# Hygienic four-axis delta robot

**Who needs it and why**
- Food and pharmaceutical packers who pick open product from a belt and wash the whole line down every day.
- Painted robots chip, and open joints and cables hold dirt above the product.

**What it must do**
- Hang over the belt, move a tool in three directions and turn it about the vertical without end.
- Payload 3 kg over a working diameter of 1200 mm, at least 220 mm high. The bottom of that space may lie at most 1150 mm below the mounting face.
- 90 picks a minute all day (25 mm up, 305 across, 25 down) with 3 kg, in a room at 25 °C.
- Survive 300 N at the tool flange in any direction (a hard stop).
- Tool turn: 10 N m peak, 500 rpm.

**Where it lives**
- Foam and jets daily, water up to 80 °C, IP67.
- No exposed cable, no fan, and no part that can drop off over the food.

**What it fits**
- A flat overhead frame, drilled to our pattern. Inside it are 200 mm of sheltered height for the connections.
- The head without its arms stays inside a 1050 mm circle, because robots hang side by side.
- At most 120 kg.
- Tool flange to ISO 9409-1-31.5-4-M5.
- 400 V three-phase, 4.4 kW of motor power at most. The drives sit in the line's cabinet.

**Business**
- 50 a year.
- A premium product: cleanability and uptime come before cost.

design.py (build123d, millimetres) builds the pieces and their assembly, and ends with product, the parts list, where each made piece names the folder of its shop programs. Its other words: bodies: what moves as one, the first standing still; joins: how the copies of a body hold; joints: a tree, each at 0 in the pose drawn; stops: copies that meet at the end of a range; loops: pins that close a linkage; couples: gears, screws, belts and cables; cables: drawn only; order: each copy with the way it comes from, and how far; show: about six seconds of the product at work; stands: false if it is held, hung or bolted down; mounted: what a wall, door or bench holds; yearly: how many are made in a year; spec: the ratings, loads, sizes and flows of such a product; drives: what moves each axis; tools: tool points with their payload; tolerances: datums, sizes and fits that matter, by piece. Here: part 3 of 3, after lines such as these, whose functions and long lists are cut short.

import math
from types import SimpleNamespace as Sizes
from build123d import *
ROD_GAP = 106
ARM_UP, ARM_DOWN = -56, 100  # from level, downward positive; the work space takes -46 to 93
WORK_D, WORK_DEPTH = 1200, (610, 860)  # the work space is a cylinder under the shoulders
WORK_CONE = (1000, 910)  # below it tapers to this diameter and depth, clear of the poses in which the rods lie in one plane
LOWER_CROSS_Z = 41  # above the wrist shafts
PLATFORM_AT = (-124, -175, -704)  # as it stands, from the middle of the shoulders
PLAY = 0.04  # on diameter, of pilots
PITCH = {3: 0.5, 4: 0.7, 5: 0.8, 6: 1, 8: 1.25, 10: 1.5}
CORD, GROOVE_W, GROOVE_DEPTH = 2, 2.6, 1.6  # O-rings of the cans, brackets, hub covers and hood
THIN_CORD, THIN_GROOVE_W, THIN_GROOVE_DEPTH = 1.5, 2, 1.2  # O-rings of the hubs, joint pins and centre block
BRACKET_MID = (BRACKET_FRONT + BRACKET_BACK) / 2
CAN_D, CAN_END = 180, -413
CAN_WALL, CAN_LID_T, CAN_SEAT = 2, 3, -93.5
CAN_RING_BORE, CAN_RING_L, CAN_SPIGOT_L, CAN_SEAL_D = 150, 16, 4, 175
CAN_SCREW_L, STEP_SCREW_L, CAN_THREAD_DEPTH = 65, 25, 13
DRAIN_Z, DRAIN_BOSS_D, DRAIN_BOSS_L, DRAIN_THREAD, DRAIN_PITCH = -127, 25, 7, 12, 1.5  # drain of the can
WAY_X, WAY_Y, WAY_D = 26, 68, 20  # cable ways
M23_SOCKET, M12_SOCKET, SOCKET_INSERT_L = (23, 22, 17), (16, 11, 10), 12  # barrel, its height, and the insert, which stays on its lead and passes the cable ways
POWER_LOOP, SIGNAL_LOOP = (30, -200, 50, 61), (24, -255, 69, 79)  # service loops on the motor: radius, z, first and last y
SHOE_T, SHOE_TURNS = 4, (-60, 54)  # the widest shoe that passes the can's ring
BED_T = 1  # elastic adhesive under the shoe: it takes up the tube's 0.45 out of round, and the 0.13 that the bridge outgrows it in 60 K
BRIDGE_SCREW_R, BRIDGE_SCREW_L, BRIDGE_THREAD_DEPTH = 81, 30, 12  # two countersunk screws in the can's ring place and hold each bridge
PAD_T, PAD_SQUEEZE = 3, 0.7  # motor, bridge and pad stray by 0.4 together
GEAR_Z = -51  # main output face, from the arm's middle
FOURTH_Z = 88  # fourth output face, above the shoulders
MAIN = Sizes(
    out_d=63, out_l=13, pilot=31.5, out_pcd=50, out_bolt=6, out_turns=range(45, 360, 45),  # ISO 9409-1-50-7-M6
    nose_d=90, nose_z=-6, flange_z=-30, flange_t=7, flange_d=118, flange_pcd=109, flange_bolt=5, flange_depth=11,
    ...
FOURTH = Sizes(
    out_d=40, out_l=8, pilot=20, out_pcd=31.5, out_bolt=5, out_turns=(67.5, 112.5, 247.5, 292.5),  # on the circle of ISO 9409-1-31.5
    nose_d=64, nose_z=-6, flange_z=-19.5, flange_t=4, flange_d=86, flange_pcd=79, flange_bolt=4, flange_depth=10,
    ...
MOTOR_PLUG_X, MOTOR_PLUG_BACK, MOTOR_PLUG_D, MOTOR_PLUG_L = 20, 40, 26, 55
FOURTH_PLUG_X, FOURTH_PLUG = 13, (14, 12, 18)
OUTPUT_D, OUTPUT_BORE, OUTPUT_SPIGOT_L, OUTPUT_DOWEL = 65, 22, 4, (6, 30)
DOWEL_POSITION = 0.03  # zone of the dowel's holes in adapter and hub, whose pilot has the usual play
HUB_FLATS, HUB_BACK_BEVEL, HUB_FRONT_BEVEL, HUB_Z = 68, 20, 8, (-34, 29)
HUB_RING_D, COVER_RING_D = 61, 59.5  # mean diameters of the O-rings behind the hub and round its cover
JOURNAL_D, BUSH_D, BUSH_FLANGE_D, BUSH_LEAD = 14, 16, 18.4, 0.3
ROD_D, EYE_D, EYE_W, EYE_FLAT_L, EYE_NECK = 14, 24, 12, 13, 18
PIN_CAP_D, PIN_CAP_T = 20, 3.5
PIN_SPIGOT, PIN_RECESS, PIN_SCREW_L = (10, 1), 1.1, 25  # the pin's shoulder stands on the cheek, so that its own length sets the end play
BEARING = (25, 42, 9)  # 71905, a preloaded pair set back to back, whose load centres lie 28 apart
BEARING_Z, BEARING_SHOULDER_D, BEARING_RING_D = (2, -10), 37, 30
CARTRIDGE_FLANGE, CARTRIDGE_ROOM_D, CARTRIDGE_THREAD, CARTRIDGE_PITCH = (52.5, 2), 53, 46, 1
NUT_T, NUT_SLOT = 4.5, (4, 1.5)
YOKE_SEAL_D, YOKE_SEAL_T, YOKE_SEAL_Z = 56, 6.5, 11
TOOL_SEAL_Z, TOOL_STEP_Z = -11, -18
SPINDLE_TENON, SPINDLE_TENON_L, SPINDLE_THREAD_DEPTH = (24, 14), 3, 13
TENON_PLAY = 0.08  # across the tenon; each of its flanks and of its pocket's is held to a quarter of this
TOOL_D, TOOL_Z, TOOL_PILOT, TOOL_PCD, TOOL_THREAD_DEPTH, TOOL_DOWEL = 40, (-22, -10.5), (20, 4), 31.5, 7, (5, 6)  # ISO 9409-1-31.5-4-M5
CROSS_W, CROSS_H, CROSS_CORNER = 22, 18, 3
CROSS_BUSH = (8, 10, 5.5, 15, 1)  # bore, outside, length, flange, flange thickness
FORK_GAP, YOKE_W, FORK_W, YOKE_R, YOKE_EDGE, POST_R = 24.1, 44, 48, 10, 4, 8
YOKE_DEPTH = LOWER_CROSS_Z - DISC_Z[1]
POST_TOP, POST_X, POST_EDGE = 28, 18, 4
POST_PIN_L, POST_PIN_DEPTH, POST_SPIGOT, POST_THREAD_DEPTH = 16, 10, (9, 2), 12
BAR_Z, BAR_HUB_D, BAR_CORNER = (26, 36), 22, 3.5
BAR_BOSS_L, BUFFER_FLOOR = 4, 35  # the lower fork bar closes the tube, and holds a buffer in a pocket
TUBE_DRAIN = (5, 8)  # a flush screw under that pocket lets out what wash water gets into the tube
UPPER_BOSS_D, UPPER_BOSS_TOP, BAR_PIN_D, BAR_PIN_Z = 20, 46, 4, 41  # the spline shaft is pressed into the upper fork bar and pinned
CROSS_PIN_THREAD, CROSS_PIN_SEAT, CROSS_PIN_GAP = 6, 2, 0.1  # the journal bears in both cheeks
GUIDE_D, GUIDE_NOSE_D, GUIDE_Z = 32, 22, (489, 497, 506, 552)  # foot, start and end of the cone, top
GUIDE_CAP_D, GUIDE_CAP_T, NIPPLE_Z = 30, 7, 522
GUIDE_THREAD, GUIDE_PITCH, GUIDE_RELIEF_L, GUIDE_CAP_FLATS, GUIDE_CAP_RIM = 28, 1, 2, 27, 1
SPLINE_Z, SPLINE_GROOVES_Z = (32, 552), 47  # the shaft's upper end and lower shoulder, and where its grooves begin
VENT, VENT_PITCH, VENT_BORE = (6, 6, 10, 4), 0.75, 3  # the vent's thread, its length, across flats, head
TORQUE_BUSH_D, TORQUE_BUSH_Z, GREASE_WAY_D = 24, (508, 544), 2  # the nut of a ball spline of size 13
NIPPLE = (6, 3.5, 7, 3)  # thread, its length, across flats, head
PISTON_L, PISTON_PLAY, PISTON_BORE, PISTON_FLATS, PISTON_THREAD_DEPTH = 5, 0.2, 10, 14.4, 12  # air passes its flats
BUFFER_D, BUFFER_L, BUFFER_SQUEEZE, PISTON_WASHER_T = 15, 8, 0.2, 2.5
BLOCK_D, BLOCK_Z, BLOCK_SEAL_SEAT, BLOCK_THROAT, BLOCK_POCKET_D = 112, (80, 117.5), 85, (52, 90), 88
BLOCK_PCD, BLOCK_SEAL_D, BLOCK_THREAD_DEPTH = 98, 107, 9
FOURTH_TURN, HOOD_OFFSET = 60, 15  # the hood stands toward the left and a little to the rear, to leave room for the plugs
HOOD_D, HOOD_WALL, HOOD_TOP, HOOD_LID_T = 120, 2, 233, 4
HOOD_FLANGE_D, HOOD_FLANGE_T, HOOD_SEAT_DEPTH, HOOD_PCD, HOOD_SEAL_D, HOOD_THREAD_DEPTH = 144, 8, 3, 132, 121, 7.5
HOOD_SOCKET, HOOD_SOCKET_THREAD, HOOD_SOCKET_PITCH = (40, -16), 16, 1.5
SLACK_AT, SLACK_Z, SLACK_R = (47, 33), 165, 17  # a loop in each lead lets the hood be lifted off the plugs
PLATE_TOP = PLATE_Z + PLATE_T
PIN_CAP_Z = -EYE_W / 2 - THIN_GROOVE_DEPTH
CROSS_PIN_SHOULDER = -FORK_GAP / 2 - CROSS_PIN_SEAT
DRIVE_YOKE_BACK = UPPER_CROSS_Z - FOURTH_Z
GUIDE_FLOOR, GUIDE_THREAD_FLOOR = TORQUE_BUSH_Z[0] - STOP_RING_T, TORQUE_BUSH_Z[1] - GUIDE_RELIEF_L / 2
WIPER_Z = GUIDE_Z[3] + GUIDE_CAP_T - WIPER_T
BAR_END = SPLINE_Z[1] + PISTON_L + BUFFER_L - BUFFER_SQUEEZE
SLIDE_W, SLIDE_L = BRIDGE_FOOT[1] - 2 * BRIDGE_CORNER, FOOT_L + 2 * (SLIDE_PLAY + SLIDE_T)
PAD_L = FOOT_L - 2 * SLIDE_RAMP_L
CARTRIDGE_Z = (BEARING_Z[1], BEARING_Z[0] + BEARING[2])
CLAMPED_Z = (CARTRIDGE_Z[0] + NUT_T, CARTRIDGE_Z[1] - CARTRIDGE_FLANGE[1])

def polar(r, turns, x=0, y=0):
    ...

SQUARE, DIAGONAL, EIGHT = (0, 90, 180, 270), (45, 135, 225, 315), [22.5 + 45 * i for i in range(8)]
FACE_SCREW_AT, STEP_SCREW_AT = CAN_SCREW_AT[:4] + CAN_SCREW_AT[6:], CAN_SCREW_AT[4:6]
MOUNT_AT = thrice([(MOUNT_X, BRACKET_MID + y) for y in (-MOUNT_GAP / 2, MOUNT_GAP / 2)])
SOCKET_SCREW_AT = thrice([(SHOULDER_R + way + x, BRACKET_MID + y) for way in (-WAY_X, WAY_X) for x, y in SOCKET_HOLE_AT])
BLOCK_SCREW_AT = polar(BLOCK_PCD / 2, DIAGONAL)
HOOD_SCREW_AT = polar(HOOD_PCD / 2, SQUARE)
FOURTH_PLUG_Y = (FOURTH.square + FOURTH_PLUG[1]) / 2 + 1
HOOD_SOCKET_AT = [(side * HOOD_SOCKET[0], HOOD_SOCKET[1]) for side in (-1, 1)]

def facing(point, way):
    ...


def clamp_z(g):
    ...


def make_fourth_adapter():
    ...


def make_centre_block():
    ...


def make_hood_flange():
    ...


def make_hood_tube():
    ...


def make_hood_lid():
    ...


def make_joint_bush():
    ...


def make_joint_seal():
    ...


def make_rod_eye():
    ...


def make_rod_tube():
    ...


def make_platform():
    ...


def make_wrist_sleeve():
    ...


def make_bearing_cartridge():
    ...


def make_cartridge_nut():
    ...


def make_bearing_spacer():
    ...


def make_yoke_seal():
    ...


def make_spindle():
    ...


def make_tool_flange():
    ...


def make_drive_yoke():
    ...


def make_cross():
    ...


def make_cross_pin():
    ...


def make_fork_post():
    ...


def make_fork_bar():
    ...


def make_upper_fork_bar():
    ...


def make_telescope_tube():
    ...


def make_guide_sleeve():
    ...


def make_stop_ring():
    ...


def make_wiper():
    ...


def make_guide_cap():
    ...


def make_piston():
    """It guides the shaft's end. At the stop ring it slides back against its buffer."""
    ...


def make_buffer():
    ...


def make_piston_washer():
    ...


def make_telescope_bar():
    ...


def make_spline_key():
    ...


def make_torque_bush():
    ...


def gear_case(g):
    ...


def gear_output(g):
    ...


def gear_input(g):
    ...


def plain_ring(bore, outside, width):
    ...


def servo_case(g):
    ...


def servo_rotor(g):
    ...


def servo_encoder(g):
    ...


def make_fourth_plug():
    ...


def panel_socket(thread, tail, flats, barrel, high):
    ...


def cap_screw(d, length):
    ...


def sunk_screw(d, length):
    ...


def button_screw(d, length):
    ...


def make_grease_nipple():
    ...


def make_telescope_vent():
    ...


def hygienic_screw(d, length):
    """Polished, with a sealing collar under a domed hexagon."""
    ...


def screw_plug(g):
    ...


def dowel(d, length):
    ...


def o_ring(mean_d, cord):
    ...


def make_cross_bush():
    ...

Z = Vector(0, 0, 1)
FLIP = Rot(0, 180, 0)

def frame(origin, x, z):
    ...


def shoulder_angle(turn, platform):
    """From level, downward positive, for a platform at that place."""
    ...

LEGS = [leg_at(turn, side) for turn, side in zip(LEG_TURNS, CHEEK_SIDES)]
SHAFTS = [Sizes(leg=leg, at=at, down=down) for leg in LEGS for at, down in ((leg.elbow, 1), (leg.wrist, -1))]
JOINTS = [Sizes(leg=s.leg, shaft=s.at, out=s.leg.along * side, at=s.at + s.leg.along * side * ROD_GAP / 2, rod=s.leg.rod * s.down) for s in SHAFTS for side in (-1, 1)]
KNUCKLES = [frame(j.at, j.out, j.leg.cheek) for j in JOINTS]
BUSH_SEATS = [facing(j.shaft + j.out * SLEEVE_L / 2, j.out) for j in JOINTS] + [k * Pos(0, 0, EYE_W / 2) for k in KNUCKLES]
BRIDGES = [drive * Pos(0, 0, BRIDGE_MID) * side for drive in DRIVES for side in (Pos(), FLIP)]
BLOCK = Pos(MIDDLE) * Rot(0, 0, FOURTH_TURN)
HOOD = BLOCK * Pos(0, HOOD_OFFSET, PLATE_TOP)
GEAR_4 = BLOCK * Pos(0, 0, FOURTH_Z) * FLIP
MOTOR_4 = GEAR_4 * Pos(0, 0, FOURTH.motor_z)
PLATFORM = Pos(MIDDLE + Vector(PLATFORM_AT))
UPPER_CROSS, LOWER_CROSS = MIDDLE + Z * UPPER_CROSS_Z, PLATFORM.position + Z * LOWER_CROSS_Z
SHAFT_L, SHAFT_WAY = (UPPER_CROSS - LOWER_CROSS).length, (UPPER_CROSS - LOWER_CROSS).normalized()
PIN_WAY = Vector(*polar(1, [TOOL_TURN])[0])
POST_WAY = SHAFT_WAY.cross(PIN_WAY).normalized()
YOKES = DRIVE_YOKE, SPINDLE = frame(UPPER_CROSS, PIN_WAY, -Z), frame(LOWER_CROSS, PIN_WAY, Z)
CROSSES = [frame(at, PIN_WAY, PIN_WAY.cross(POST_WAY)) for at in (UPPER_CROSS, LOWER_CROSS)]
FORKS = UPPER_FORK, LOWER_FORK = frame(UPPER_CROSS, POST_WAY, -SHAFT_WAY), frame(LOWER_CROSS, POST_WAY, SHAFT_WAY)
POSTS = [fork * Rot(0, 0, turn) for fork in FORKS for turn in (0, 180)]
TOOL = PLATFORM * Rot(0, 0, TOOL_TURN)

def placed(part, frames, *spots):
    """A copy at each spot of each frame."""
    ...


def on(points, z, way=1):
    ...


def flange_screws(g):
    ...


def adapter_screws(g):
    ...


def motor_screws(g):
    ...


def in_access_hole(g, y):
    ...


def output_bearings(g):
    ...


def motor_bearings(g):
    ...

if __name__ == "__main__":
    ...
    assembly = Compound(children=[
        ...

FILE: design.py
        *placed(hygienic_screw(5, PIN_SCREW_L), KNUCKLES, Pos(0, 0, PIN_CAP_Z - PIN_CAP_T) * FLIP),  # Pin screw
        *placed(o_ring(BUSH_D + THIN_CORD, THIN_CORD), KNUCKLES, Pos(0, 0, PIN_CAP_Z + THIN_GROOVE_DEPTH / 2)),  # Pin O-ring
        *placed(make_joint_bush(), BUSH_SEATS),  # Joint bush
        *placed(make_joint_seal(), BUSH_SEATS),  # Joint seal
        *placed(make_rod_eye(), [frame(j.at, j.leg.cheek, j.rod) for j in JOINTS]),  # Rod eye
        *placed(make_rod_tube(), [facing(leg.elbow + leg.along * side * ROD_GAP / 2, leg.rod) for leg in LEGS for side in (-1, 1)]),  # Rod tube
        PLATFORM * make_platform(),  # Platform-1
        *placed(make_wrist_sleeve(), [facing(leg.wrist, leg.along) for leg in LEGS]),  # Wrist sleeve
        PLATFORM * make_bearing_cartridge(),  # Bearing cartridge-1
        PLATFORM * Pos(0, 0, CARTRIDGE_Z[0]) * make_cartridge_nut(),  # Cartridge nut-1
        *placed(plain_ring(BEARING_RING_D + 1.2, *BEARING[1:]), [PLATFORM], *[Pos(0, 0, z) for z in BEARING_Z]),  # Spindle bearing outer ring
        *placed(plain_ring(BEARING[0], BEARING_RING_D + 1, BEARING[2]), [PLATFORM], *[Pos(0, 0, z) for z in BEARING_Z]),  # Spindle bearing inner ring
        PLATFORM * make_bearing_spacer(),  # Bearing spacer-1
        *placed(make_yoke_seal(), [BLOCK * Pos(0, 0, BLOCK_SEAL_SEAT) * FLIP, PLATFORM * Pos(0, 0, YOKE_SEAL_Z), PLATFORM * Pos(0, 0, TOOL_SEAL_Z) * FLIP]),  # Yoke seal
        SPINDLE * make_spindle(),  # Spindle-1
        TOOL * make_tool_flange(),  # Tool flange-1
        TOOL * Pos(0, 0, TOOL_Z[0] + TOOL_PILOT[1]) * FLIP * sunk_screw(6, 16),  # Tool flange screw-1
        DRIVE_YOKE * make_drive_yoke(),  # Drive yoke-1
        *placed(sunk_screw(FOURTH.out_bolt, 25), [DRIVE_YOKE], *on(polar(FOURTH.out_pcd / 2, FOURTH.out_turns), -YOKE_DEPTH)),  # Yoke screw
        *placed(make_cross(), CROSSES),  # Cross
        *placed(make_cross_bush(), CROSSES, *[facing((x, y, 0), (x, y, 0)) for x, y in polar(CROSS_W / 2, SQUARE)]),  # Cross bush
        *placed(make_cross_pin(), YOKES, Rot(0, 90, 0)),  # Cross pin
        UPPER_FORK * make_upper_fork_bar(),  # Upper fork bar-1
        LOWER_FORK * make_fork_bar(),  # Fork bar-1
        LOWER_FORK * Pos(0, 0, BAR_Z[0]) * FLIP * sunk_screw(*TUBE_DRAIN),  # Telescope drain screw-1
        *placed(make_fork_post(), POSTS),  # Fork post
        *placed(dowel(CROSS_BUSH[0], POST_PIN_L), POSTS, facing((FORK_GAP / 2 + POST_PIN_DEPTH, 0, 0), (-1, 0, 0))),  # Post pin
        *placed(hygienic_screw(5, 16), POSTS, Pos(POST_X, 0, BAR_Z[1])),  # Post screw
        UPPER_FORK * make_telescope_bar(),  # Telescope bar-1
        UPPER_FORK * facing((0, -UPPER_BOSS_D / 2, BAR_PIN_Z), (0, 1, 0)) * dowel(BAR_PIN_D, UPPER_BOSS_D),  # Bar pin-1
        UPPER_FORK * Pos(0, 0, BAR_Z[0]) * FLIP * make_telescope_vent(),  # Telescope vent-1
        UPPER_FORK * Pos(0, 0, SPLINE_Z[1]) * make_piston(),  # Piston-1
        *placed(make_buffer(), [UPPER_FORK * Pos(0, 0, SPLINE_Z[1] + PISTON_L), LOWER_FORK * Pos(0, 0, BUFFER_FLOOR)]),  # Buffer
        UPPER_FORK * Pos(0, 0, BAR_END) * make_piston_washer(),  # Piston washer-1
        UPPER_FORK * Pos(0, 0, BAR_END + PISTON_WASHER_T) * button_screw(5, 12),  # Piston screw-1
        LOWER_FORK * make_telescope_tube(),  # Telescope tube-1
        LOWER_FORK * make_guide_sleeve(),  # Guide sleeve-1
        LOWER_FORK * make_torque_bush(),  # Torque bush-1
        LOWER_FORK * make_spline_key(),  # Spline key-1

        LOWER_FORK * Pos(0, 0, GUIDE_FLOOR) * make_stop_ring(),  # Stop ring-1
        LOWER_FORK * facing((-GUIDE_D / 2, 0, NIPPLE_Z), (-1, 0, 0)) * make_grease_nipple(),  # Grease nipple-1
        LOWER_FORK * Pos(0, 0, WIPER_Z) * make_wiper(),  # Wiper-1
        LOWER_FORK * make_guide_cap(),  # Guide cap-1
        BLOCK * make_centre_block(),  # Centre block-1
        BLOCK * Pos(0, 0, BLOCK_Z[1] - THIN_GROOVE_DEPTH / 2) * o_ring(BLOCK_SEAL_D, THIN_CORD),  # Block seal-1
        *placed(hygienic_screw(5, 45), [BLOCK], *on(BLOCK_SCREW_AT, BLOCK_Z[0], -1)),  # Block screw
        GEAR_4 * gear_case(FOURTH),  # Fourth gearbox case-1
        *placed(plain_ring(FOURTH.journal_d, FOURTH.bearing_d, FOURTH.bearing_w), [GEAR_4], *output_bearings(FOURTH)),  # Fourth gearbox output bearing
        GEAR_4 * Pos(0, 0, FOURTH.back_z + 2) * plain_ring(FOURTH.sun_d, *FOURTH.sun_bearing),  # Fourth gearbox input bearing-1
        DRIVE_YOKE * Pos(0, 0, DRIVE_YOKE_BACK) * gear_output(FOURTH),  # Fourth gearbox output-1
        GEAR_4 * gear_input(FOURTH),  # Fourth gearbox input-1
        *placed(cap_screw(FOURTH.flange_bolt, 12), [GEAR_4], *flange_screws(FOURTH)),  # Fourth gearbox screw
        GEAR_4 * in_access_hole(FOURTH, FOURTH.clamp_bolt) * cap_screw(FOURTH.clamp_bolt, FOURTH.clamp_l),  # Fourth clamp screw-1
        GEAR_4 * make_fourth_adapter(),  # Fourth adapter-1
        *placed(cap_screw(FOURTH.back_bolt, 16), [GEAR_4], *adapter_screws(FOURTH)),  # Fourth adapter screw
        GEAR_4 * in_access_hole(FOURTH, FOURTH.square / 2) * screw_plug(FOURTH),  # Fourth access plug-1
        MOTOR_4 * servo_case(FOURTH),  # Fourth servo case-1
        MOTOR_4 * Pos(0, 0, FOURTH.stator[3]) * plain_ring(FOURTH.stator[1], FOURTH.stator[0], FOURTH.stator[2] - FOURTH.stator[3]),  # Fourth servo stator-1
        *placed(plain_ring(*FOURTH.motor_bearing), [MOTOR_4], *motor_bearings(FOURTH)),  # Fourth servo bearing
        MOTOR_4 * Pos(0, 0, 2 - FOURTH.motor_l) * servo_encoder(FOURTH),  # Fourth servo encoder-1
        MOTOR_4 * servo_rotor(FOURTH),  # Fourth servo rotor-1
        *placed(cap_screw(FOURTH.motor_bolt, 16), [MOTOR_4], *motor_screws(FOURTH)),  # Fourth motor screw
        *placed(make_fourth_plug(), [MOTOR_4], *on([(side * FOURTH_PLUG_X, FOURTH_PLUG_Y) for side in (1, -1)], -FOURTH.motor_flange - 8, -1)),  # Fourth plug
        HOOD * make_hood_flange(),  # Hood flange-1
        HOOD * make_hood_tube(),  # Hood tube-1
        HOOD * Pos(0, 0, HOOD_TOP - PLATE_TOP - HOOD_LID_T) * make_hood_lid(),  # Hood lid-1
        HOOD * Pos(0, 0, GROOVE_DEPTH / 2) * o_ring(HOOD_SEAL_D, CORD),  # Hood seal-1
        *placed(cap_screw(5, 14), [HOOD], *on(HOOD_SCREW_AT, HOOD_FLANGE_T)),  # Hood screw
        *placed(panel_socket(HOOD_SOCKET_THREAD, 8, 19, *M12_SOCKET[:2]), [HOOD], *on(HOOD_SOCKET_AT, HOOD_TOP - PLATE_TOP)),  # Fourth socket
    ])


# ================================================================ the product
def thread(male, d, start, end, pitch=None):
    return {"male": male, "d": d, "pitch": pitch or PITCH[d], "from": list(start), "to": list(end)}


def made(name, material="stainless steel 316", finish="polished stainless steel", **more):
    return name, {"folder": name.lower().replace(" ", "_"), "material": material, "finish": finish, **more}


def bought(name, sold_as, grams, material="stainless steel 316", finish="stainless steel", **more):
    return name, {"bought": sold_as, "material": material, "finish": finish, "grams": grams, **more}


def standard(name, sold_as, finish="stainless steel"):
    return name, {"bought": sold_as, "finish": finish}


def sealing_ring(name, mean_d, cord):
    return name, {"bought": f"ORING {mean_d - cord:g}x{cord:g}", "material": "rubber EPDM", "finish": "black rubber"}


def self_sealing(name, d, length, grams):
    sold_as = f"self-sealing countersunk socket screw M{d}x{length}, A4, with a silicone O-ring under its head"
    return bought(name, sold_as, grams, threads=[thread(True, d, (0, 0, -d), (0, 0, -length))])


def hygienic(name, d, length, grams, pitch=None):
    sold_as = f"hygienic hexagon screw M{d}x{length}, A4-80 polished, with sealing collar"
    return bought(name, sold_as, grams, finish="polished stainless steel", threads=[thread(True, d, (0, 0, 0), (0, 0, -length), pitch)])


def gearbox_pieces(name, g, sold_as, grams):
    steel = dict(material="case-hardening steel 16MnCr5", finish="steel")
    return [
        bought(f"{name} case", sold_as, grams[0], steel["material"], "blue paint",
               threads=[thread(False, g.back_bolt, (x, y, g.back_z), (x, y, g.back_z + 10)) for x, y in polar(g.back_pcd / 2, SQUARE)]),
        bought(f"{name} output", sold_as, grams[1], **steel,
               threads=[thread(False, g.out_bolt, (x, y, 0), (x, y, 1 - g.out_l)) for x, y in polar(g.out_pcd / 2, g.out_turns)]),
        bought(f"{name} input", sold_as, grams[2], **steel,
               threads=[thread(False, g.clamp_bolt, (g.clamp_x, -1, clamp_z(g)), (g.clamp_x, g.clamp_bolt - g.clamp_l - 1, clamp_z(g)))]),
        bought(f"{name} output bearing", sold_as, grams[3], "bearing steel 100Cr6", "steel"),
        bought(f"{name} input bearing", sold_as, grams[4], "bearing steel 100Cr6", "steel"),
    ]


def servo_pieces(name, sold_as, grams):
    return [
        bought(f"{name} case", sold_as, grams[0], "aluminium 6063-T6", "black paint"),
        bought(f"{name} stator", sold_as, grams[1], "electrical steel M270-35A", "copper"),
        bought(f"{name} rotor", sold_as, grams[2], "steel C45", "steel"),
        bought(f"{name} bearing", sold_as, grams[3], "bearing steel 100Cr6", "steel"),
        bought(f"{name} encoder", sold_as, grams[4], "PBT-GF30", "green plastic"),
    ]


def plug_piece(name, g, grams):
    d, pitch, _, length = g.plug
    return bought(name, f"screw plug DIN908 M{d}x{pitch}, steel, hexagon socket", grams, "mild steel S235", "zinc steel",
                  threads=[thread(True, d, (0, 0, 0), (0, 0, -length), pitch)])


BEIGE_POLYMER = dict(material="acetal (POM)", finish="#c4b487 plastic")
SEAL_RUBBER = dict(material="rubber FKM", finish="#0a0f9a rubber")  # food-grade, 70 Shore A; the lips are fitted with food-grade grease
ALUMINIUM = dict(material="aluminium 6061-T6", finish="aluminium")
KNUCKLE_STEEL = "duplex stainless steel 1.4462"
GEARBOX = "planetary gearbox, high-torque version, flange output size 90, two stages, 35 to 1, 150 N m, 300 N m peak, 1 arcmin, food-grade oil"
FOURTH_GEARBOX = "planetary gearbox, flange output size 64, 10 to 1, 18 N m, 3 arcmin, food-grade oil"
SERVO = ("servo motor 400 V 1.4 kW, long stack, 4.5 N m at 3000 rpm, 4500 rpm at most, 6.2 N m at standstill, 18 N m peak, 0.95 N m/A, 2.2 ohm hot, class F, flange 87, "
         "with 24 V 9 N m holding brake, multi-turn absolute encoder for 115 C and winding sensor")
FOURTH_SERVO = "servo motor 400 V 200 W, 0.64 N m at 3000 rpm, 6000 rpm at most, flange 60, with multi-turn absolute encoder and winding sensor"
BALL_SPLINE = "ball spline 13, stainless, preloaded, two grooves, 20 N m, keyed nut 24 x 36, shaft gun-drilled 5, with a cross hole and machined ends, food-grade grease"
SPINDLE_BEARING = "angular contact ball bearing 71905, 25 x 42 x 9, 25 degrees, stainless, sealed, matched for light preload"
FLANGE_SOCKET = "square flange 28 x 28 with its seal, keyed, removable crimp insert, IP67"

PIECES = dict([
    *[made(name) for name in ("Head plate", "Bracket", "Can tube", "Can lid", "Can ring", "Drain boss", "Output adapter", "Arm hub", "Arm tube", "Arm cap",
                              "Elbow sleeve", "Rod eye", "Rod tube", "Tool flange", "Bearing spacer", "Cross", "Fork bar", "Upper fork bar", "Fork post",
                              "Stop ring", "Piston washer", "Telescope tube", "Centre block", "Hood flange", "Hood tube", "Hood lid", "Joint pin",
                              "Wrist sleeve")],
    made("Knuckle", KNUCKLE_STEEL),
    made("Cross shaft", "stainless steel 420", "stainless steel"),
    *[made(name, threads=[thread(False, CROSS_PIN_THREAD, (CROSS_PIN_SHOULDER, 0, 0), (-YOKE_W / 2, 0, 0))]) for name in ("Spindle", "Drive yoke")],
    made("Cross pin", threads=[thread(True, CROSS_PIN_THREAD, (0, 0, CROSS_PIN_SHOULDER - 1.5), (0, 0, -YOKE_W / 2))]),
    made("Guide sleeve", threads=[thread(False, GUIDE_THREAD, (0, 0, GUIDE_THREAD_FLOOR + GUIDE_RELIEF_L), (0, 0, GUIDE_Z[3]), GUIDE_PITCH)]),
    made("Guide cap", threads=[thread(True, GUIDE_THREAD, (0, 0, TORQUE_BUSH_Z[1]), (0, 0, GUIDE_Z[3] - 1.5), GUIDE_PITCH)]),
    made("Bearing cartridge", threads=[thread(True, CARTRIDGE_THREAD, (0, 0, CARTRIDGE_Z[0]), (0, 0, CLAMPED_Z[0]), CARTRIDGE_PITCH)]),
    made("Cartridge nut", threads=[thread(False, CARTRIDGE_THREAD, (0, 0, 0), (0, 0, NUT_T), CARTRIDGE_PITCH)]),
    *[made(name, **ALUMINIUM) for name in ("Motor adapter", "Fourth adapter")],
    made("Heat bridge", "aluminium 6063-T6", "aluminium"),
    made("Slide plate", "aluminium 5052-H32", "aluminium"),
    *[made(name, **BEIGE_POLYMER) for name in ("Platform", "Joint bush", "Piston")],
    made("Mount spacer"),
    made("Top gasket", "silicone", "#0a0f9a rubber"),  # 40 Shore A
    *[made(name, **SEAL_RUBBER) for name in ("Hub seal", "Joint seal", "Yoke seal", "Wiper")],
    made("Buffer", "TPU", "#0a0f9a rubber"),  # 90 Shore A
    made("Hub cover", "acetal (POM)", "#0a0f9a plastic"),
    *gearbox_pieces("Gearbox", MAIN, GEARBOX, (2000, 950, 240, 190, 80)),
    bought("Gearbox carrier", GEARBOX, 280, "case-hardening steel 16MnCr5", "steel"),
    *gearbox_pieces("Fourth gearbox", FOURTH, FOURTH_GEARBOX, (600, 230, 65, 40, 20)),
    *servo_pieces("Servo", SERVO, (1480, 2190, 1400, 105, 90)),
    bought("Servo brake", SERVO, 650, "mild steel S235", "blackened steel"),
    *servo_pieces("Fourth servo", FOURTH_SERVO, (290, 350, 170, 16, 25)),
    bought("Motor plug", "cable plug M23, keyed, crimp contacts: 8 poles 630 V 20 A for power, 12 poles for feedback", 90, "brass C360", "nickel"),
    bought("Fourth plug", "keyed and latching plug of the servo's own leads: 630 V 4 A for power, 8 poles for feedback", 8, "PA6-GF30 V0", "black plastic"),
    bought("Power socket", f"flange socket M23, 8 poles, 630 V 20 A, {FLANGE_SOCKET}", 55, "brass C360", "nickel"),
    bought("Feedback socket", f"flange socket M12 A, 12 pins, 30 V, {FLANGE_SOCKET}", 28, "brass C360", "nickel"),
    bought("Fourth socket", "panel socket M12, keyed: S-coded 630 V 12 A for power, A-coded for feedback, IP67", 20, "brass C360", "nickel",
           threads=[thread(True, HOOD_SOCKET_THREAD, (0, 0, 0), (0, 0, -8), HOOD_SOCKET_PITCH)]),
    bought("Gap pad", f"thermal gap pad {PAD_L} x {SLIDE_W:g} x {PAD_T}, very soft, 3 W/mK, self-adhesive on both sides", 88, "silicone", "grey rubber"),
    # The bridge is held on a dummy motor, which stands on the pilot of the can's ring, while its bed is injected and cures
    bought("Bridge bed", "two-part silicone adhesive, thermally conductive, 1.5 W/mK, elastic, to 200 C", 110, "silicone", "grey rubber"),
    bought("Telescope bar", BALL_SPLINE, 460, "stainless steel 420", "polished stainless steel",
           threads=[thread(False, 5, (0, 0, BAR_END), (0, 0, BAR_END - PISTON_THREAD_DEPTH))]),
    bought("Torque bush", BALL_SPLINE, 70, "stainless steel 420"),
    bought("Spline key", "parallel key DIN6885 A 3 x 3 x 16, stainless", 1),
    bought("Spindle bearing outer ring", SPINDLE_BEARING, 27, "stainless steel 420"), bought("Spindle bearing inner ring", SPINDLE_BEARING, 15, "stainless steel 420"),
    bought("Earth terminal", "crimp ring terminal M6, 6 mm2, protective earth", 3, "copper", "tin"),
    bought("Earth washer", "serrated lock washer DIN 6798 A 6.4, stainless", 0.4),
    bought("Grease nipple", "flush grease nipple M6, short thread, stainless, for food-grade grease", 2, threads=[thread(True, NIPPLE[0], (0, 0, 0), (0, 0, -NIPPLE[1]))]),
    bought("Telescope vent", "screw-in pressure-equalising vent M6 x 0.75, stainless, with ePTFE membrane and sealing ring, IP67 and IP69K", 3,
           threads=[thread(True, VENT[0], (0, 0, 0), (0, 0, -VENT[1]), VENT_PITCH)]),
    bought("Output seal", "rotary shaft seal 65 x 80 x 8, food-grade FKM", 32, "rubber FKM", "black rubber"),
    bought("Bracket seal", "O-ring 136 x 2, EPDM, laid in an oblong groove", 2, "rubber EPDM", "black rubber"),
    bought("Cross bush", "flanged plain bush 8 x 10 x 5.5, flange 15, food-grade acetal", 0.4, "acetal (POM)", "#0a0f9a plastic"),  # a filled bearing grade that doesn't swell in the wash
    sealing_ring("Can seal", CAN_SEAL_D, CORD), sealing_ring("Hood seal", HOOD_SEAL_D, CORD), sealing_ring("Block seal", BLOCK_SEAL_D, THIN_CORD),
    sealing_ring("Hub O-ring", HUB_RING_D, THIN_CORD), sealing_ring("Cover O-ring", COVER_RING_D, CORD), sealing_ring("Pin O-ring", BUSH_D + THIN_CORD, THIN_CORD),
    # Screws are A4-80. They, the cross pins, the cartridge's nut and the guide cap are set with food-grade threadlocker (not the earth screw)
    # The drain and weep plugs and the telescope's vent, nipple and drain screw get a grade that still opens, renewed each time
    hygienic("Can screw", 6, CAN_SCREW_L, 19), hygienic("Short can screw", 6, STEP_SCREW_L, 10), hygienic("Cover screw", 8, 20, 16), hygienic("Weep plug", 8, 10, 12),
    hygienic("Post screw", 5, 16, 4), hygienic("Block screw", 5, 45, 9), hygienic("Drain plug", DRAIN_THREAD, DRAIN_BOSS_L, 20, DRAIN_PITCH),
    hygienic("Bracket screw", 8, 30, 20), hygienic("Knuckle screw", 5, 16, 4),
    hygienic("Pin screw", 5, PIN_SCREW_L, 5.5), self_sealing("Yoke screw", 5, 25, 4), self_sealing("Tool flange screw", 6, 16, 4),
    self_sealing("Telescope drain screw", *TUBE_DRAIN, 1.8),
    plug_piece("Access plug", MAIN, 13), plug_piece("Fourth access plug", FOURTH, 7),
    standard("Hub screw", "ISO4762 M6x40", "blackened steel"),  # these are 12.9, shut in the hub, and hold the peak torque by friction
    standard("Gearbox screw", "ISO4762 M5x16", "blackened steel"),  # these are 12.9 too, shut in the can, and hold the gearbox's case by friction
    *[standard(*row) for row in (
        ("Clamp screw", "ISO4762 M6x20"), ("Adapter screw", "ISO4762 M5x30"),
        ("Motor screw", "ISO4762 M6x20"), ("Socket screw", "ISO4762 M3x8"), ("Bridge screw", f"ISO10642 M4x{BRIDGE_SCREW_L}"),
        ("Fourth gearbox screw", "ISO4762 M4x12"), ("Fourth clamp screw", "ISO4762 M4x12"), ("Fourth adapter screw", "ISO4762 M3x16"),
        ("Fourth motor screw", "ISO4762 M5x16"), ("Hood screw", "ISO4762 M5x14"),
        ("Earth screw", "ISO4762 M6x10"), ("Piston screw", "ISO7380 M5x12"),
        ("Bracket dowel", "ISO2338 8x20"), ("Output dowel", "ISO2338 6x30"), ("Post pin", "ISO2338 8x16"), ("Bar pin", "ISO2338 4x20"))],
])


def nth(k, *names, each=1):
    """The copies of these pieces that belong to the k-th (from 0) leg, shaft, joint or fork."""
    return [f"{name}-{k * each + i + 1}" for name in names for i in range(each)]


def put(copies, way=Z, travel=30, path=None):
    step = {"put": [copies] if isinstance(copies, str) else copies}
    return {**step, "path": [list(move) for move in path]} if path else {**step, "from": list(way), "travel": travel}


def group(name, first, *steps):
    return {"group": name, "steps": [{"put": [first] if isinstance(first, str) else first}, *steps]}


def hinge(name, on_body, moves, at, axis, **more):
    return {"name": name, "type": "hinge", "on": on_body, "moves": moves, "at": list(at), "axis": list(axis), **more}


def pin_loops(first, second, at, axis, length):
    """A pin that closes a loop bears at both ends of its length."""
    return [{"between": [first, second], "at": list(at + axis * end * length / 2), "axis": list(axis)} for end in (-1, 1)]


def world(place, point):
    return list((place * Pos(*point)).position)


def way_of(place, way):
    return Vector(world(place, way)) - place.position


def cable(d, finish, *points):
    return {"d": d, "finish": finish, "through": [["head", world(place, at), list(way_of(place, way))] for place, at, way in points]}


EYE_SEATS = len(JOINTS)  # the bushes and seals of the cross shafts come first, then those of the eyes
BODIES = {"head": ["Head plate-1"],
          "platform": ["Platform-1", "Bearing cartridge-1", "Cartridge nut-1", "Yoke seal-2", "Yoke seal-3", *nth(0, "Spindle bearing outer ring", each=2)]}
JOINS, AXES, LOOPS, COUPLES, CABLES, HEAD_STEPS = [], [], [], [], [], []


def end_steps(s, *names):
    """These pieces go on at both ends of an elbow or wrist."""
    return [put(nth(j, name), JOINTS[j].out, 20) for name in names for j in (2 * s, 2 * s + 1)]


def knuckle_steps(s):
    """One knuckle goes in with the cross shaft, and the other meets it from the far side."""
    first, second, along = 2 * s, 2 * s + 1, SHAFTS[s].leg.along
    return [group(f"shaft {s + 1}", nth(first, "Knuckle"), put(nth(s, "Cross shaft"), along, 35), put(nth(first, "Knuckle screw"), -along, 18)),
            put(f"@shaft {s + 1}", -along, 62), put(nth(second, "Knuckle"), along, 35), put(nth(second, "Knuckle screw"), along, 18)]


def bridge_steps(b, out):
    """A bridge passes the can's ring with its tips on a diameter, and is then moved out to the wall."""
    inward, x, y = way_of(BRIDGES[b], (-1, 0, 0)), *(sum(tips) / 2 for tips in zip(*polar(CAN_D / 2 - CAN_WALL - BED_T, SHOE_TURNS)))
    return [group(f"bridge {b + 1}", nth(b, "Heat bridge"), put(nth(b, "Gap pad"), inward), put(nth(b, "Slide plate"), inward)),
            put(f"@bridge {b + 1}", path=[inward * x - Z * y, out * (CAN_SEAT - CAN_END)]), put(nth(b, "Bridge screw", each=2), out, 35)]


def motor_lead(leg, side, loop, d, finish):
    """From the plug, once round a loop that lies on the motor, and up through the bracket. The loop lets the socket's insert be drawn out above the plate."""
    (r, z, first, last), x, bend = loop, side * MOTOR_PLUG_X, 31
    plug_end, rise = GEAR_Z + MAIN.motor_z - MAIN.motor_l + MOTOR_PLUG_BACK + MOTOR_PLUG_L, (last - first) / math.tau / r
    turn = [((x + side * r * (c - 1), first + (last - first) * i / 8, z + r * s), (-side * s, rise, c)) for i, (c, s) in enumerate(polar(1, range(0, 361, 45)))]
    way = [((x, WAY_Y, plug_end), (0, 0, 1)), *turn, ((side * WAY_X, WAY_Y, BRACKET_MID - bend), (0, 0, 1)), ((side * WAY_X, WAY_Y + bend, BRACKET_MID), (0, 1, 0)),
           ((side * WAY_X, PLATE_TOP - SOCKET_INSERT_L, BRACKET_MID), (0, 1, 0))]
    return cable(d, finish, *[(leg.drive, at, Vector(heading).normalized()) for at, heading in way])


for k, leg in enumerate(LEGS):
    n, out = k + 1, leg.along
    arm, rotor, planets, elbow, wrist = (f"{name} {n}" for name in ("upper arm", "motor rotor", "planet carrier", "elbow shaft", "wrist shaft"))
    one = lambda name: f"{name}-{n}"
    BODIES[arm] = [*nth(k, "Arm hub", "Arm tube", "Arm cap", "Elbow sleeve", "Hub cover", "Cover screw", "Hub seal", "Output adapter", "Output dowel", "Gearbox output"),
                   *nth(k, "Hub O-ring", "Cover O-ring"), *nth(k, "Hub screw", each=len(MAIN.out_turns)), *nth(2 * k, "Joint bush", "Joint seal", each=2)]
    BODIES[rotor], BODIES[planets] = nth(k, "Servo rotor", "Gearbox input", "Clamp screw"), nth(k, "Gearbox carrier")
    BODIES["platform"] += [one("Wrist sleeve"), *nth(2 * k + 1, "Joint bush", "Joint seal", each=2)]
    for s, body, holder in ((2 * k, elbow, one("Elbow sleeve")), (2 * k + 1, wrist, one("Wrist sleeve"))):
        BODIES[body] = [*nth(s, "Cross shaft"), *nth(s, "Knuckle", "Knuckle screw", "Joint pin", "Pin screw", each=2)]
        JOINS += [[bush, holder, "press"] for bush in nth(s, "Joint bush", each=2)]
    JOINS += [[one(a), one(b), "weld"] for a, b in (("Can ring", "Can tube"), ("Can lid", "Can tube"), ("Drain boss", "Can tube"), ("Arm hub", "Arm tube"),
                                                    ("Arm cap", "Arm tube"), ("Elbow sleeve", "Arm tube"))]  # TIG, ground flush; the arm's butt seam through its whole wall, its edges bevelled down to the spigot first (drawn filled)
    for b in (2 * k, 2 * k + 1):
        JOINS += [[*nth(b, *pair), "glue"] for pair in (("Bridge bed", "Heat bridge"), ("Gap pad", "Heat bridge"), ("Gap pad", "Slide plate"))]
        JOINS.append([*nth(b, "Bridge bed"), one("Can tube"), "glue"])
    JOINS.append([one("Wrist sleeve"), "Platform-1", "press"])  # knurled
    JOINS += [[one(a), one(b), "press"] for a, b in (("Output seal", "Bracket"), ("Hub seal", "Output adapter"), ("Output dowel", "Output adapter"))]
    JOINS += [[pin, one("Bracket"), "press"] for pin in nth(k, "Bracket dowel", each=2)]  # dowels (m6 in H7) and bought seals are drawn at their nominal size
    JOINS += [[plug, one("Servo case"), "press"] for plug in nth(k, "Motor plug", each=2)]  # locked by their coupling nuts
    JOINS.append([one("Gearbox input"), one("Servo rotor"), "clamp"])
    AXES += [hinge(f"shoulder {n}", "head", arm, leg.shoulder, out, range=[round(ARM_UP - leg.angle, 1), round(ARM_DOWN - leg.angle, 1)]),
             hinge(f"motor {n}", "head", rotor, leg.shoulder, out), hinge(f"planets {n}", "head", planets, leg.shoulder, out),
             hinge(f"elbow {n}", arm, elbow, leg.elbow, out)]
    COUPLES += [{"follows": f"planets {n}", "drive": f"shoulder {n}", "ratio": MAIN.stages[0][0], "between": [one("Gearbox carrier"), one("Gearbox output")],
                 "unit": True},
                {"follows": f"motor {n}", "drive": f"planets {n}", "ratio": MAIN.stages[1][0], "between": [one("Gearbox input"), one("Gearbox carrier")], "unit": True}]
    for side, letter in enumerate("ab"):
        rod, top, bottom = f"rod {n}{letter}", 4 * k + side, 4 * k + 2 + side
        BODIES[rod] = [*nth(2 * k + side, "Rod tube"), *[copy for j in (top, bottom) for copy in nth(j, "Rod eye", "Pin O-ring") + nth(EYE_SEATS + j, "Joint bush", "Joint seal")]]
        JOINS += [join for j in (top, bottom) for join in ([*nth(j, "Rod eye"), *nth(2 * k + side, "Rod tube"), "weld"],
                                                           [*nth(EYE_SEATS + j, "Joint bush"), *nth(j, "Rod eye"), "press"])]
        AXES.append(hinge(f"upper pin {n}{letter}", elbow, rod, JOINTS[top].at, leg.cheek))
        if (k, side) == (0, 0):  # the platform hangs on this rod; the other five close loops
            AXES += [hinge("lower pin 1a", rod, wrist, JOINTS[bottom].at, leg.cheek), hinge("wrist 1", wrist, "platform", leg.wrist, out)]
        else:
            LOOPS += pin_loops(rod, wrist, JOINTS[bottom].at, leg.cheek, EYE_W)
    if k:
        AXES.append(hinge(f"wrist {n}", "platform", wrist, leg.wrist, out))
    CABLES += [motor_lead(leg, 1, POWER_LOOP, 9, "orange rubber"), motor_lead(leg, -1, SIGNAL_LOOP, 7, "black rubber")]
    HEAD_STEPS += [
        group(f"can {n}", one("Can tube"), put(one("Can ring"), out), put(one("Can lid"), -out), put(one("Drain boss"), -Z), put(one("Drain plug"), -Z),
              *bridge_steps(2 * k, out), *bridge_steps(2 * k + 1, out), {"put": nth(k, "Bridge bed", each=2), "in_place": "poured"}),
        group(f"arm {n}", one("Arm hub"), put(one("Arm tube"), leg.way), put(one("Elbow sleeve"), out, 60), put(one("Arm cap"), leg.way),
              *end_steps(2 * k, "Joint bush", "Joint seal"), *knuckle_steps(2 * k), put(one("Hub O-ring"), -out)),
        group(f"cover {n}", one("Hub cover"), put(one("Cover O-ring"), -out)),
        group(f"drive {n}", one("Bracket"), put(one("Output seal"), -out, 60), put(one("Weep plug"), -Z),
              put([*nth(k, "Gearbox case", "Gearbox output", "Gearbox carrier", "Gearbox input", "Gearbox input bearing"),
                   *nth(k, "Gearbox output bearing", each=2)], -out, 60),
              put(nth(k, "Gearbox screw", each=8), -out, 100), put(one("Motor adapter"), -out, 40), put(nth(k, "Adapter screw", each=4), -out, 50),
              put([*nth(k, "Servo case", "Servo stator", "Servo rotor", "Servo brake", "Servo encoder"), *nth(k, "Servo bearing", each=2)], -out, 50),
              put(nth(k, "Motor screw", each=4), -out, 230), put(one("Clamp screw"), Z, 70), put(one("Access plug"), Z),
              put(nth(k, "Motor plug", each=2), path=[out * 15, Z * 40]),
              put(one("Can seal"), -out, 320), put(f"@can {n}", -out, 320),
              put(nth(k, "Can screw", each=len(FACE_SCREW_AT)) + nth(k, "Short can screw", each=len(STEP_SCREW_AT)), out, 70),
              put(one("Output adapter"), out), put(one("Output dowel"), out, 40), put(one("Hub seal"), out), put(f"@arm {n}", out),
              put(nth(k, "Hub screw", each=len(MAIN.out_turns)), out, 100), put(f"@cover {n}", out), put(one("Cover screw"), out),
              put(nth(k, "Bracket dowel", each=2), Z), put(one("Bracket seal"), Z)),
        put(f"@drive {n}", -Z, 60), put(nth(k, "Bracket screw", each=4), Z, 40),
    ]

JOINS += [[*nth(j, "Joint seal", "Joint bush"), "press"] for j in range(len(BUSH_SEATS))]  # stretched on
JOINS += [[*nth(j, "Pin O-ring"), *nth(EYE_SEATS + j, "Joint bush"), "press"] for j in range(len(JOINTS))]  # stretched on

# ---------------------------------------------------------------- fourth axis
def fork_copies(f):
    return nth(f, "Fork post", "Post pin", "Post screw", each=2)


BODIES |= {
    "motor rotor 4": ["Fourth servo rotor-1", "Fourth gearbox input-1", "Fourth clamp screw-1"],
    "drive yoke": ["Drive yoke-1", "Fourth gearbox output-1", "Cross pin-1", *nth(0, "Yoke screw", each=4)],
    "upper cross": ["Cross-1", *nth(0, "Cross bush", each=4)],
    "telescope bar": ["Telescope bar-1", "Upper fork bar-1", "Bar pin-1", "Telescope vent-1", "Piston-1", "Buffer-1", "Piston washer-1", "Piston screw-1", *fork_copies(0)],
    "telescope tube": ["Telescope tube-1", "Fork bar-1", "Buffer-2", "Guide sleeve-1", "Stop ring-1", "Torque bush-1", "Spline key-1", "Grease nipple-1", "Wiper-1",
                       "Guide cap-1", "Telescope drain screw-1", *fork_copies(1)],
    "lower cross": ["Cross-2", *nth(1, "Cross bush", each=4)],
    "spindle": ["Spindle-1", "Tool flange-1", "Tool flange screw-1", "Bearing spacer-1", "Cross pin-2", *nth(0, "Spindle bearing inner ring", each=2)],
}
# From cross to cross. The buffers stand just outside the work space
SHORTEST, LONGEST = BAR_END + PISTON_WASHER_T + BUFFER_FLOOR + BUFFER_L, SPLINE_Z[1] + GUIDE_FLOOR
AXES += [hinge("tool turn", "head", "drive yoke", UPPER_CROSS, Z), hinge("motor 4", "head", "motor rotor 4", UPPER_CROSS, Z),
         hinge("upper cross pin", "drive yoke", "upper cross", UPPER_CROSS, PIN_WAY), hinge("upper posts", "upper cross", "telescope bar", UPPER_CROSS, POST_WAY),
         {"name": "telescope", "type": "slide", "on": "telescope bar", "moves": "telescope tube", "at": world(LOWER_FORK, (0, 0, NIPPLE_Z)),
          "axis": list(-SHAFT_WAY), "range": [SHORTEST - SHAFT_L, LONGEST - SHAFT_L]},
         hinge("lower posts", "telescope tube", "lower cross", LOWER_CROSS, POST_WAY), hinge("spindle", "platform", "spindle", LOWER_CROSS, Z)]
LOOPS += pin_loops("lower cross", "spindle", LOWER_CROSS, PIN_WAY, CROSS_W)
COUPLES.append({"follows": "motor 4", "drive": "tool turn", "ratio": FOURTH.stages[0][0], "between": ["Fourth gearbox input-1", "Fourth gearbox output-1"], "unit": True})
JOINS += [[a, b, "weld"] for a, b in (("Hood flange-1", "Hood tube-1"), ("Hood lid-1", "Hood tube-1"),
                                      ("Fork bar-1", "Telescope tube-1"), ("Guide sleeve-1", "Telescope tube-1"))]  # TIG
JOINS += [[a, b, "snap"] for a, b in (("Yoke seal-1", "Centre block-1"), ("Yoke seal-2", "Platform-1"), ("Yoke seal-3", "Platform-1"), ("Wiper-1", "Guide cap-1"))]
JOINS += [[plug, "Fourth servo case-1", "press"] for plug in nth(0, "Fourth plug", each=2)]  # latched
JOINS += [[a, b, "press"] for a, b in (*[(race, "Bearing cartridge-1") for race in nth(0, "Spindle bearing outer ring", each=2)], ("Bearing cartridge-1", "Platform-1"),
                                       *[(spacer, "Top gasket-1") for spacer in nth(0, "Mount spacer", each=len(MOUNT_AT))],
                                       ("Telescope bar-1", "Upper fork bar-1"), ("Bar pin-1", "Upper fork bar-1"), ("Spline key-1", "Torque bush-1"), ("Buffer-2", "Fork bar-1"),
                                       *[(f"Post pin-{i}", f"Fork post-{i}") for i in range(1, 5)],
                                       *[(bush, f"Cross-{f + 1}") for f in (0, 1) for bush in nth(f, "Cross bush", each=4)])]
JOINS.append(["Fourth gearbox input-1", "Fourth servo rotor-1", "clamp"])
JOINS.append(["Top gasket-1", "Head plate-1", "rests"])  # the host's frame and six M10 bolts squeeze it down to its spacers


def hood_lead(side, d, finish):
    """Up from the plug, over and down beside the motor, and up again to the socket."""
    top = FOURTH_Z - FOURTH.motor_z + FOURTH.motor_flange + 8 + FOURTH_PLUG[2]
    plug, aside, socket = (Vector(side * x, y) for x, y in ((FOURTH_PLUG_X, FOURTH_PLUG_Y), SLACK_AT, (HOOD_SOCKET[0], HOOD_SOCKET[1] + HOOD_OFFSET)))
    way = [(plug, top, Z), ((plug + aside) / 2, top + SLACK_R, (aside - plug).normalized()), (aside, top, -Z), (aside, SLACK_Z, -Z),
           ((aside + socket) / 2, SLACK_Z - SLACK_R, (socket - aside).normalized()), (socket, SLACK_Z, Z), (socket, HOOD_TOP - 8, Z)]
    return cable(d, finish, *[(BLOCK, at + Z * z, heading) for at, z, heading in way])


CABLES += [hood_lead(-1, 5.5, "orange rubber"), hood_lead(1, 5, "black rubber")]


def fork_steps(f):
    """The cross goes between two posts, which are then screwed to the fork's bar."""
    ways = [way_of(CROSSES[f], (x, y, 0)) for x, y in polar(1, SQUARE)]
    along = way_of(FORKS[f], (0, 0, 1))
    posts = [(i, POST_WAY * side) for i, side in ((2 * f, 1), (2 * f + 1, -1))]
    return [group(f"cross {f + 1}", f"Cross-{f + 1}", *[put(bush, way, 15) for bush, way in zip(nth(f, "Cross bush", each=4), ways)],
                  *[step for i, way in posts for step in (group(f"post {i + 1}", f"Fork post-{i + 1}", put(nth(i, "Post pin"), -way)), put(f"@post {i + 1}", way))]),
            put(f"@cross {f + 1}", -along), put(nth(f, "Post screw", each=2), along, 25)]


def rod_steps(k, side):
    top, bottom, leg, name = 4 * k + side, 4 * k + 2 + side, LEGS[k], f"rod {k + 1}{'ab'[side]}"
    return [group(name, *nth(2 * k + side, "Rod tube"), *[put(nth(j, "Rod eye"), -JOINTS[j].rod) for j in (top, bottom)],
                  *[put(nth(EYE_SEATS + j, piece), leg.cheek, 20) for j in (top, bottom) for piece in ("Joint bush", "Joint seal")],
                  *[put(nth(j, "Pin O-ring"), -leg.cheek, 20) for j in (top, bottom)]),
            put(f"@{name}", JOINTS[top].out, 40),
            *[group(f"pin {j + 1}", *nth(j, "Joint pin"), put(nth(j, "Pin screw"), -leg.cheek)) for j in (top, bottom)],
            put(f"@pin {top + 1}", -leg.cheek), put(f"@pin {bottom + 1}", path=[-leg.cheek * 22, -leg.rod * 150])]


REAR = way_of(BLOCK, (0, 1, 0))
ORDER = [
    {"put": ["Head plate-1"]},
    group("centre", "Centre block-1", put("Yoke seal-1", -Z),
          put([*nth(0, "Fourth gearbox case", "Fourth gearbox output", "Fourth gearbox input", "Fourth gearbox input bearing"),
               *nth(0, "Fourth gearbox output bearing", each=2)], Z, 40),
          put(nth(0, "Fourth gearbox screw", each=8), Z, 60), put("Block seal-1", Z, 40), put("Drive yoke-1", -Z), put(nth(0, "Yoke screw", each=4), -Z, 60)),
    put("@centre", -Z, 50), put(nth(0, "Block screw", each=4), -Z, 90),
    put("Fourth adapter-1"), put(nth(0, "Fourth adapter screw", each=4)),
    put([*nth(0, "Fourth servo case", "Fourth servo stator", "Fourth servo rotor", "Fourth servo encoder"), *nth(0, "Fourth servo bearing", each=2)], Z, 40),
    put(nth(0, "Fourth motor screw", each=4), Z, 90), put("Fourth clamp screw-1", REAR, 50), put("Fourth access plug-1", REAR), put(nth(0, "Fourth plug", each=2), Z, 70),
    *HEAD_STEPS,
    group("hood", "Hood flange-1", put("Hood tube-1"), put("Hood lid-1"), put("Hood seal-1", -Z), put(nth(0, "Fourth socket", each=2))),
    put("@hood", Z, 110), put(nth(0, "Hood screw", each=4), Z, 120),
    put([*nth(0, "Power socket", "Feedback socket", each=3)]),  # the leads were wired on the bench; their inserts come up the ways and clip into the sockets
    put(nth(0, "Socket screw", each=len(SOCKET_SCREW_AT))),
    put("Earth terminal-1"), put("Earth washer-1"), put("Earth screw-1"),
    group("cap", "Guide cap-1", put("Wiper-1", SHAFT_WAY)),
    group("bar", ["Telescope bar-1", "Torque bush-1"], put("Spline key-1", POST_WAY), put("Stop ring-1", -SHAFT_WAY, 380), put("Piston-1", -SHAFT_WAY), put("Buffer-1", -SHAFT_WAY),
          put("Piston washer-1", -SHAFT_WAY), put("Piston screw-1", -SHAFT_WAY), put("@cap", SHAFT_WAY, 220), put("Upper fork bar-1", SHAFT_WAY),
          put("Bar pin-1", way_of(UPPER_FORK, (0, 1, 0))), put("Telescope vent-1", SHAFT_WAY, 15)),
    group("tube", "Fork bar-1", put("Telescope tube-1", SHAFT_WAY), put("Guide sleeve-1", SHAFT_WAY), put("Buffer-2", SHAFT_WAY, 530),
          put("Telescope drain screw-1", -SHAFT_WAY, 15)),
    group("telescope", "@bar", put("@tube", -SHAFT_WAY, 460), put("Grease nipple-1", -POST_WAY), *fork_steps(0), *fork_steps(1)),
    put("@telescope", -Z, 40), put("Cross pin-1", PIN_WAY, 48),
    group("platform", "Platform-1", *[put(nth(k, "Wrist sleeve"), leg.along, 60) for k, leg in enumerate(LEGS)], put("Bearing cartridge-1"), put("Cartridge nut-1", -Z),
          put(nth(0, "Spindle bearing outer ring", "Spindle bearing inner ring"), Z), put("Bearing spacer-1", -Z),
          put(nth(1, "Spindle bearing outer ring", "Spindle bearing inner ring"), -Z),
          put("Yoke seal-2"), put("Yoke seal-3", -Z), put("Spindle-1", Z, 40), put("Tool flange-1", -Z), put("Tool flange screw-1", -Z),
          *[step for k in range(len(LEGS)) for step in end_steps(2 * k + 1, "Joint bush", "Joint seal")]),
    put("@platform", -Z, 40), put("Cross pin-2", PIN_WAY, 48),
    *[step for k in (2, 0, 1) for step in (*knuckle_steps(2 * k + 1), *rod_steps(k, 0), *rod_steps(k, 1))],
    group("gasket", "Top gasket-1", put(nth(0, "Mount spacer", each=len(MOUNT_AT)))), put("@gasket", Z, 130),
]

def flanks(width, z, place):
    """Both sides of the tenon, or of its pocket."""
    return [{"at": [0, side * width / 2, z], "place": place} for side in (-1, 1)]


def dowelled(pilot_d):
    """Where adapter and hub meet, the dowel's hole is placed from their common face and pilot."""
    face = HUB_Z[0]
    return {"general": "ISO 2768-mK", "datums": [[0, (MAIN.pilot + MAIN.out_pcd) / 4, face], [0, pilot_d / 2, face + OUTPUT_SPIGOT_L / 2]],
            "features": [{"at": [MAIN.out_pcd / 2, 0, face], "d": OUTPUT_DOWEL[0], "size": "H7", "position": DOWEL_POSITION}]}


TENON_Z = BEARING_Z[1] - SPINDLE_TENON_L / 2
TOLERANCES = {
    "Output adapter": dowelled(MAIN.pilot - PLAY),
    "Arm hub": dowelled(MAIN.pilot),
    "Spindle": {"general": "ISO 2768-mK", "features": flanks(SPINDLE_TENON[1] - TENON_PLAY, TENON_Z - LOWER_CROSS_Z, TENON_PLAY / 4)},
    "Tool flange": {"general": "ISO 2768-mK", "features": flanks(SPINDLE_TENON[1], TENON_Z, TENON_PLAY / 4)},
}


def move(x, y, depth, turn, seconds):
    return {"move": {**{f"shoulder {k + 1}": round(shoulder_angle(leg.turn, (x, y, -depth)) - leg.angle, 1) for k, leg in enumerate(LEGS)}, "tool turn": turn},
            "seconds": seconds}


def pick(bearing, turn):
    """Out to the rim of the work space, down through its whole height, and up again."""
    rim, cone = (polar(d / 2, [bearing])[0] for d in (WORK_D, WORK_CONE[0]))
    top, bottom = WORK_DEPTH
    middle = (top + bottom) / 2
    way = [(rim, middle), (rim, bottom), (cone, WORK_CONE[1]), (cone, middle), (rim, top)]
    return [move(*rim, top, turn, 0.7), *[move(*at, depth, turn, 0.2) for at, depth in way]]


product = {
    "name": "Hygienic four-axis delta robot, 1200 mm, 3 kg",
    "yearly": 50,
    "pieces": PIECES,
    "bodies": BODIES,
    "joins": JOINS,
    # The loops set the angles of the elbows, wrists, rod pins and crosses, so these have no range here; pins and crosses tilt 45 degrees each way
    # The shoulders have no stops. Their ranges can't all be used together: the controller keeps the platform inside the work space
    "joints": AXES,
    "stops": [{"joint": "telescope", "at": SHORTEST - SHAFT_L, "between": ["Piston washer-1", "Buffer-2"]},
              {"joint": "telescope", "at": LONGEST - SHAFT_L, "between": ["Piston-1", "Stop ring-1"]}],
    "loops": LOOPS,
    "couples": COUPLES,
    "drives": [*[{"joint": f"shoulder {n}", "by": [f"Servo stator-{n}", f"Servo rotor-{n}"], "rated": 90, "peak": 300, "speed": 770, "brake": True} for n in (1, 2, 3)],
               {"joint": "tool turn", "by": ["Fourth servo stator-1", "Fourth servo rotor-1"], "rated": 6, "peak": 10, "speed": 3000, "brake": False}],
    "tools": [{"on": "Tool flange-1", "at": world(TOOL, (0, 0, TOOL_Z[0])), "payload_kg": 3}],
    # Supply, all from the host's cabinet, which holds the four servo drives, their fuses and the two-channel stop circuit
    # (the drives brake along the path, then torque goes off and the brakes fall):
    #   400 V three-phase from drives 1 to 3, 3 A rated and limited to 9 A each, the gearbox's 300 N m: power socket, orange cable 4 x 1.5 + 2 x 0.75 mm2, motor plug, stator
    #   24 V from the drives' brake outputs, 0.75 A each, and half the voltage once released: the pair in the same orange cable, to the motor's brake
    #   400 V three-phase from drive 4, 0.8 A rated and limited to 1.3 A, the axis's 10 N m: socket in the hood, orange cable 4 x 0.5 mm2, plug, stator
    #   9 V from the drives' feedback inputs, 0.15 A each: feedback socket, black cable, plug, encoder and winding sensor of each motor
    #   protective earth: a core in each orange cable to its motor's case, and the earth screw on the head plate, to which brackets, cans and hood are screwed bare
    # Heat of a shoulder that picks all day at its rated 90 N m rms (2.74 N m, 2.9 A and 1200 rpm rms at the motor): copper 27 W, iron and bearings 13, brake 5, gearbox 20.
    #   Slide plates, pads and bridges (0.1 K/W) spread it over the can, and can and bracket give it to still air (0.57 K/W).
    #   In a room at 25 C the can stands at 62 C, and the motor's and gearbox's cases at 69; at 45 C these are 81 and 88, and the winding is at 105 of its 155.
    #   With 3 kg that is 100 cycles of 25 / 305 / 25 mm a minute; faster ones are for bursts, and the winding sensor trips its drive.
    "cables": CABLES,
    "order": ORDER,
    "tolerances": TOLERANCES,
    "show": [*pick(196, 0), move(0, 0, WORK_DEPTH[0], 90, 0.4), *pick(0, 180), *pick(300, 360), move(*PLATFORM_AT[:2], -PLATFORM_AT[2], 0, 0.7)],
    "stands": False,
    "mounted": ["Head plate-1"],
    # Drives and brakes hold the 300 N anywhere in the work space.
    # With links and rotors counted, the peak torque accelerates 3 kg at 6 g in the middle and 4 g at the lower rim; the controller keeps to that.
    "spec": {"grams": 109200,
             "volts": 400, "watts": 4400, "ip": 67, "mates": [["Tool flange-1", "PCD 31.5"]],
             "loads": [*[{"on": "Tool flange-1", "newtons": 300, "way": way} for way in ([0, 0, -1], [1, 0, 0])],  # 3 kg at 10 g, as in a hard stop
                       {"joint": "tool turn", "newton_metres": 10}]},
}
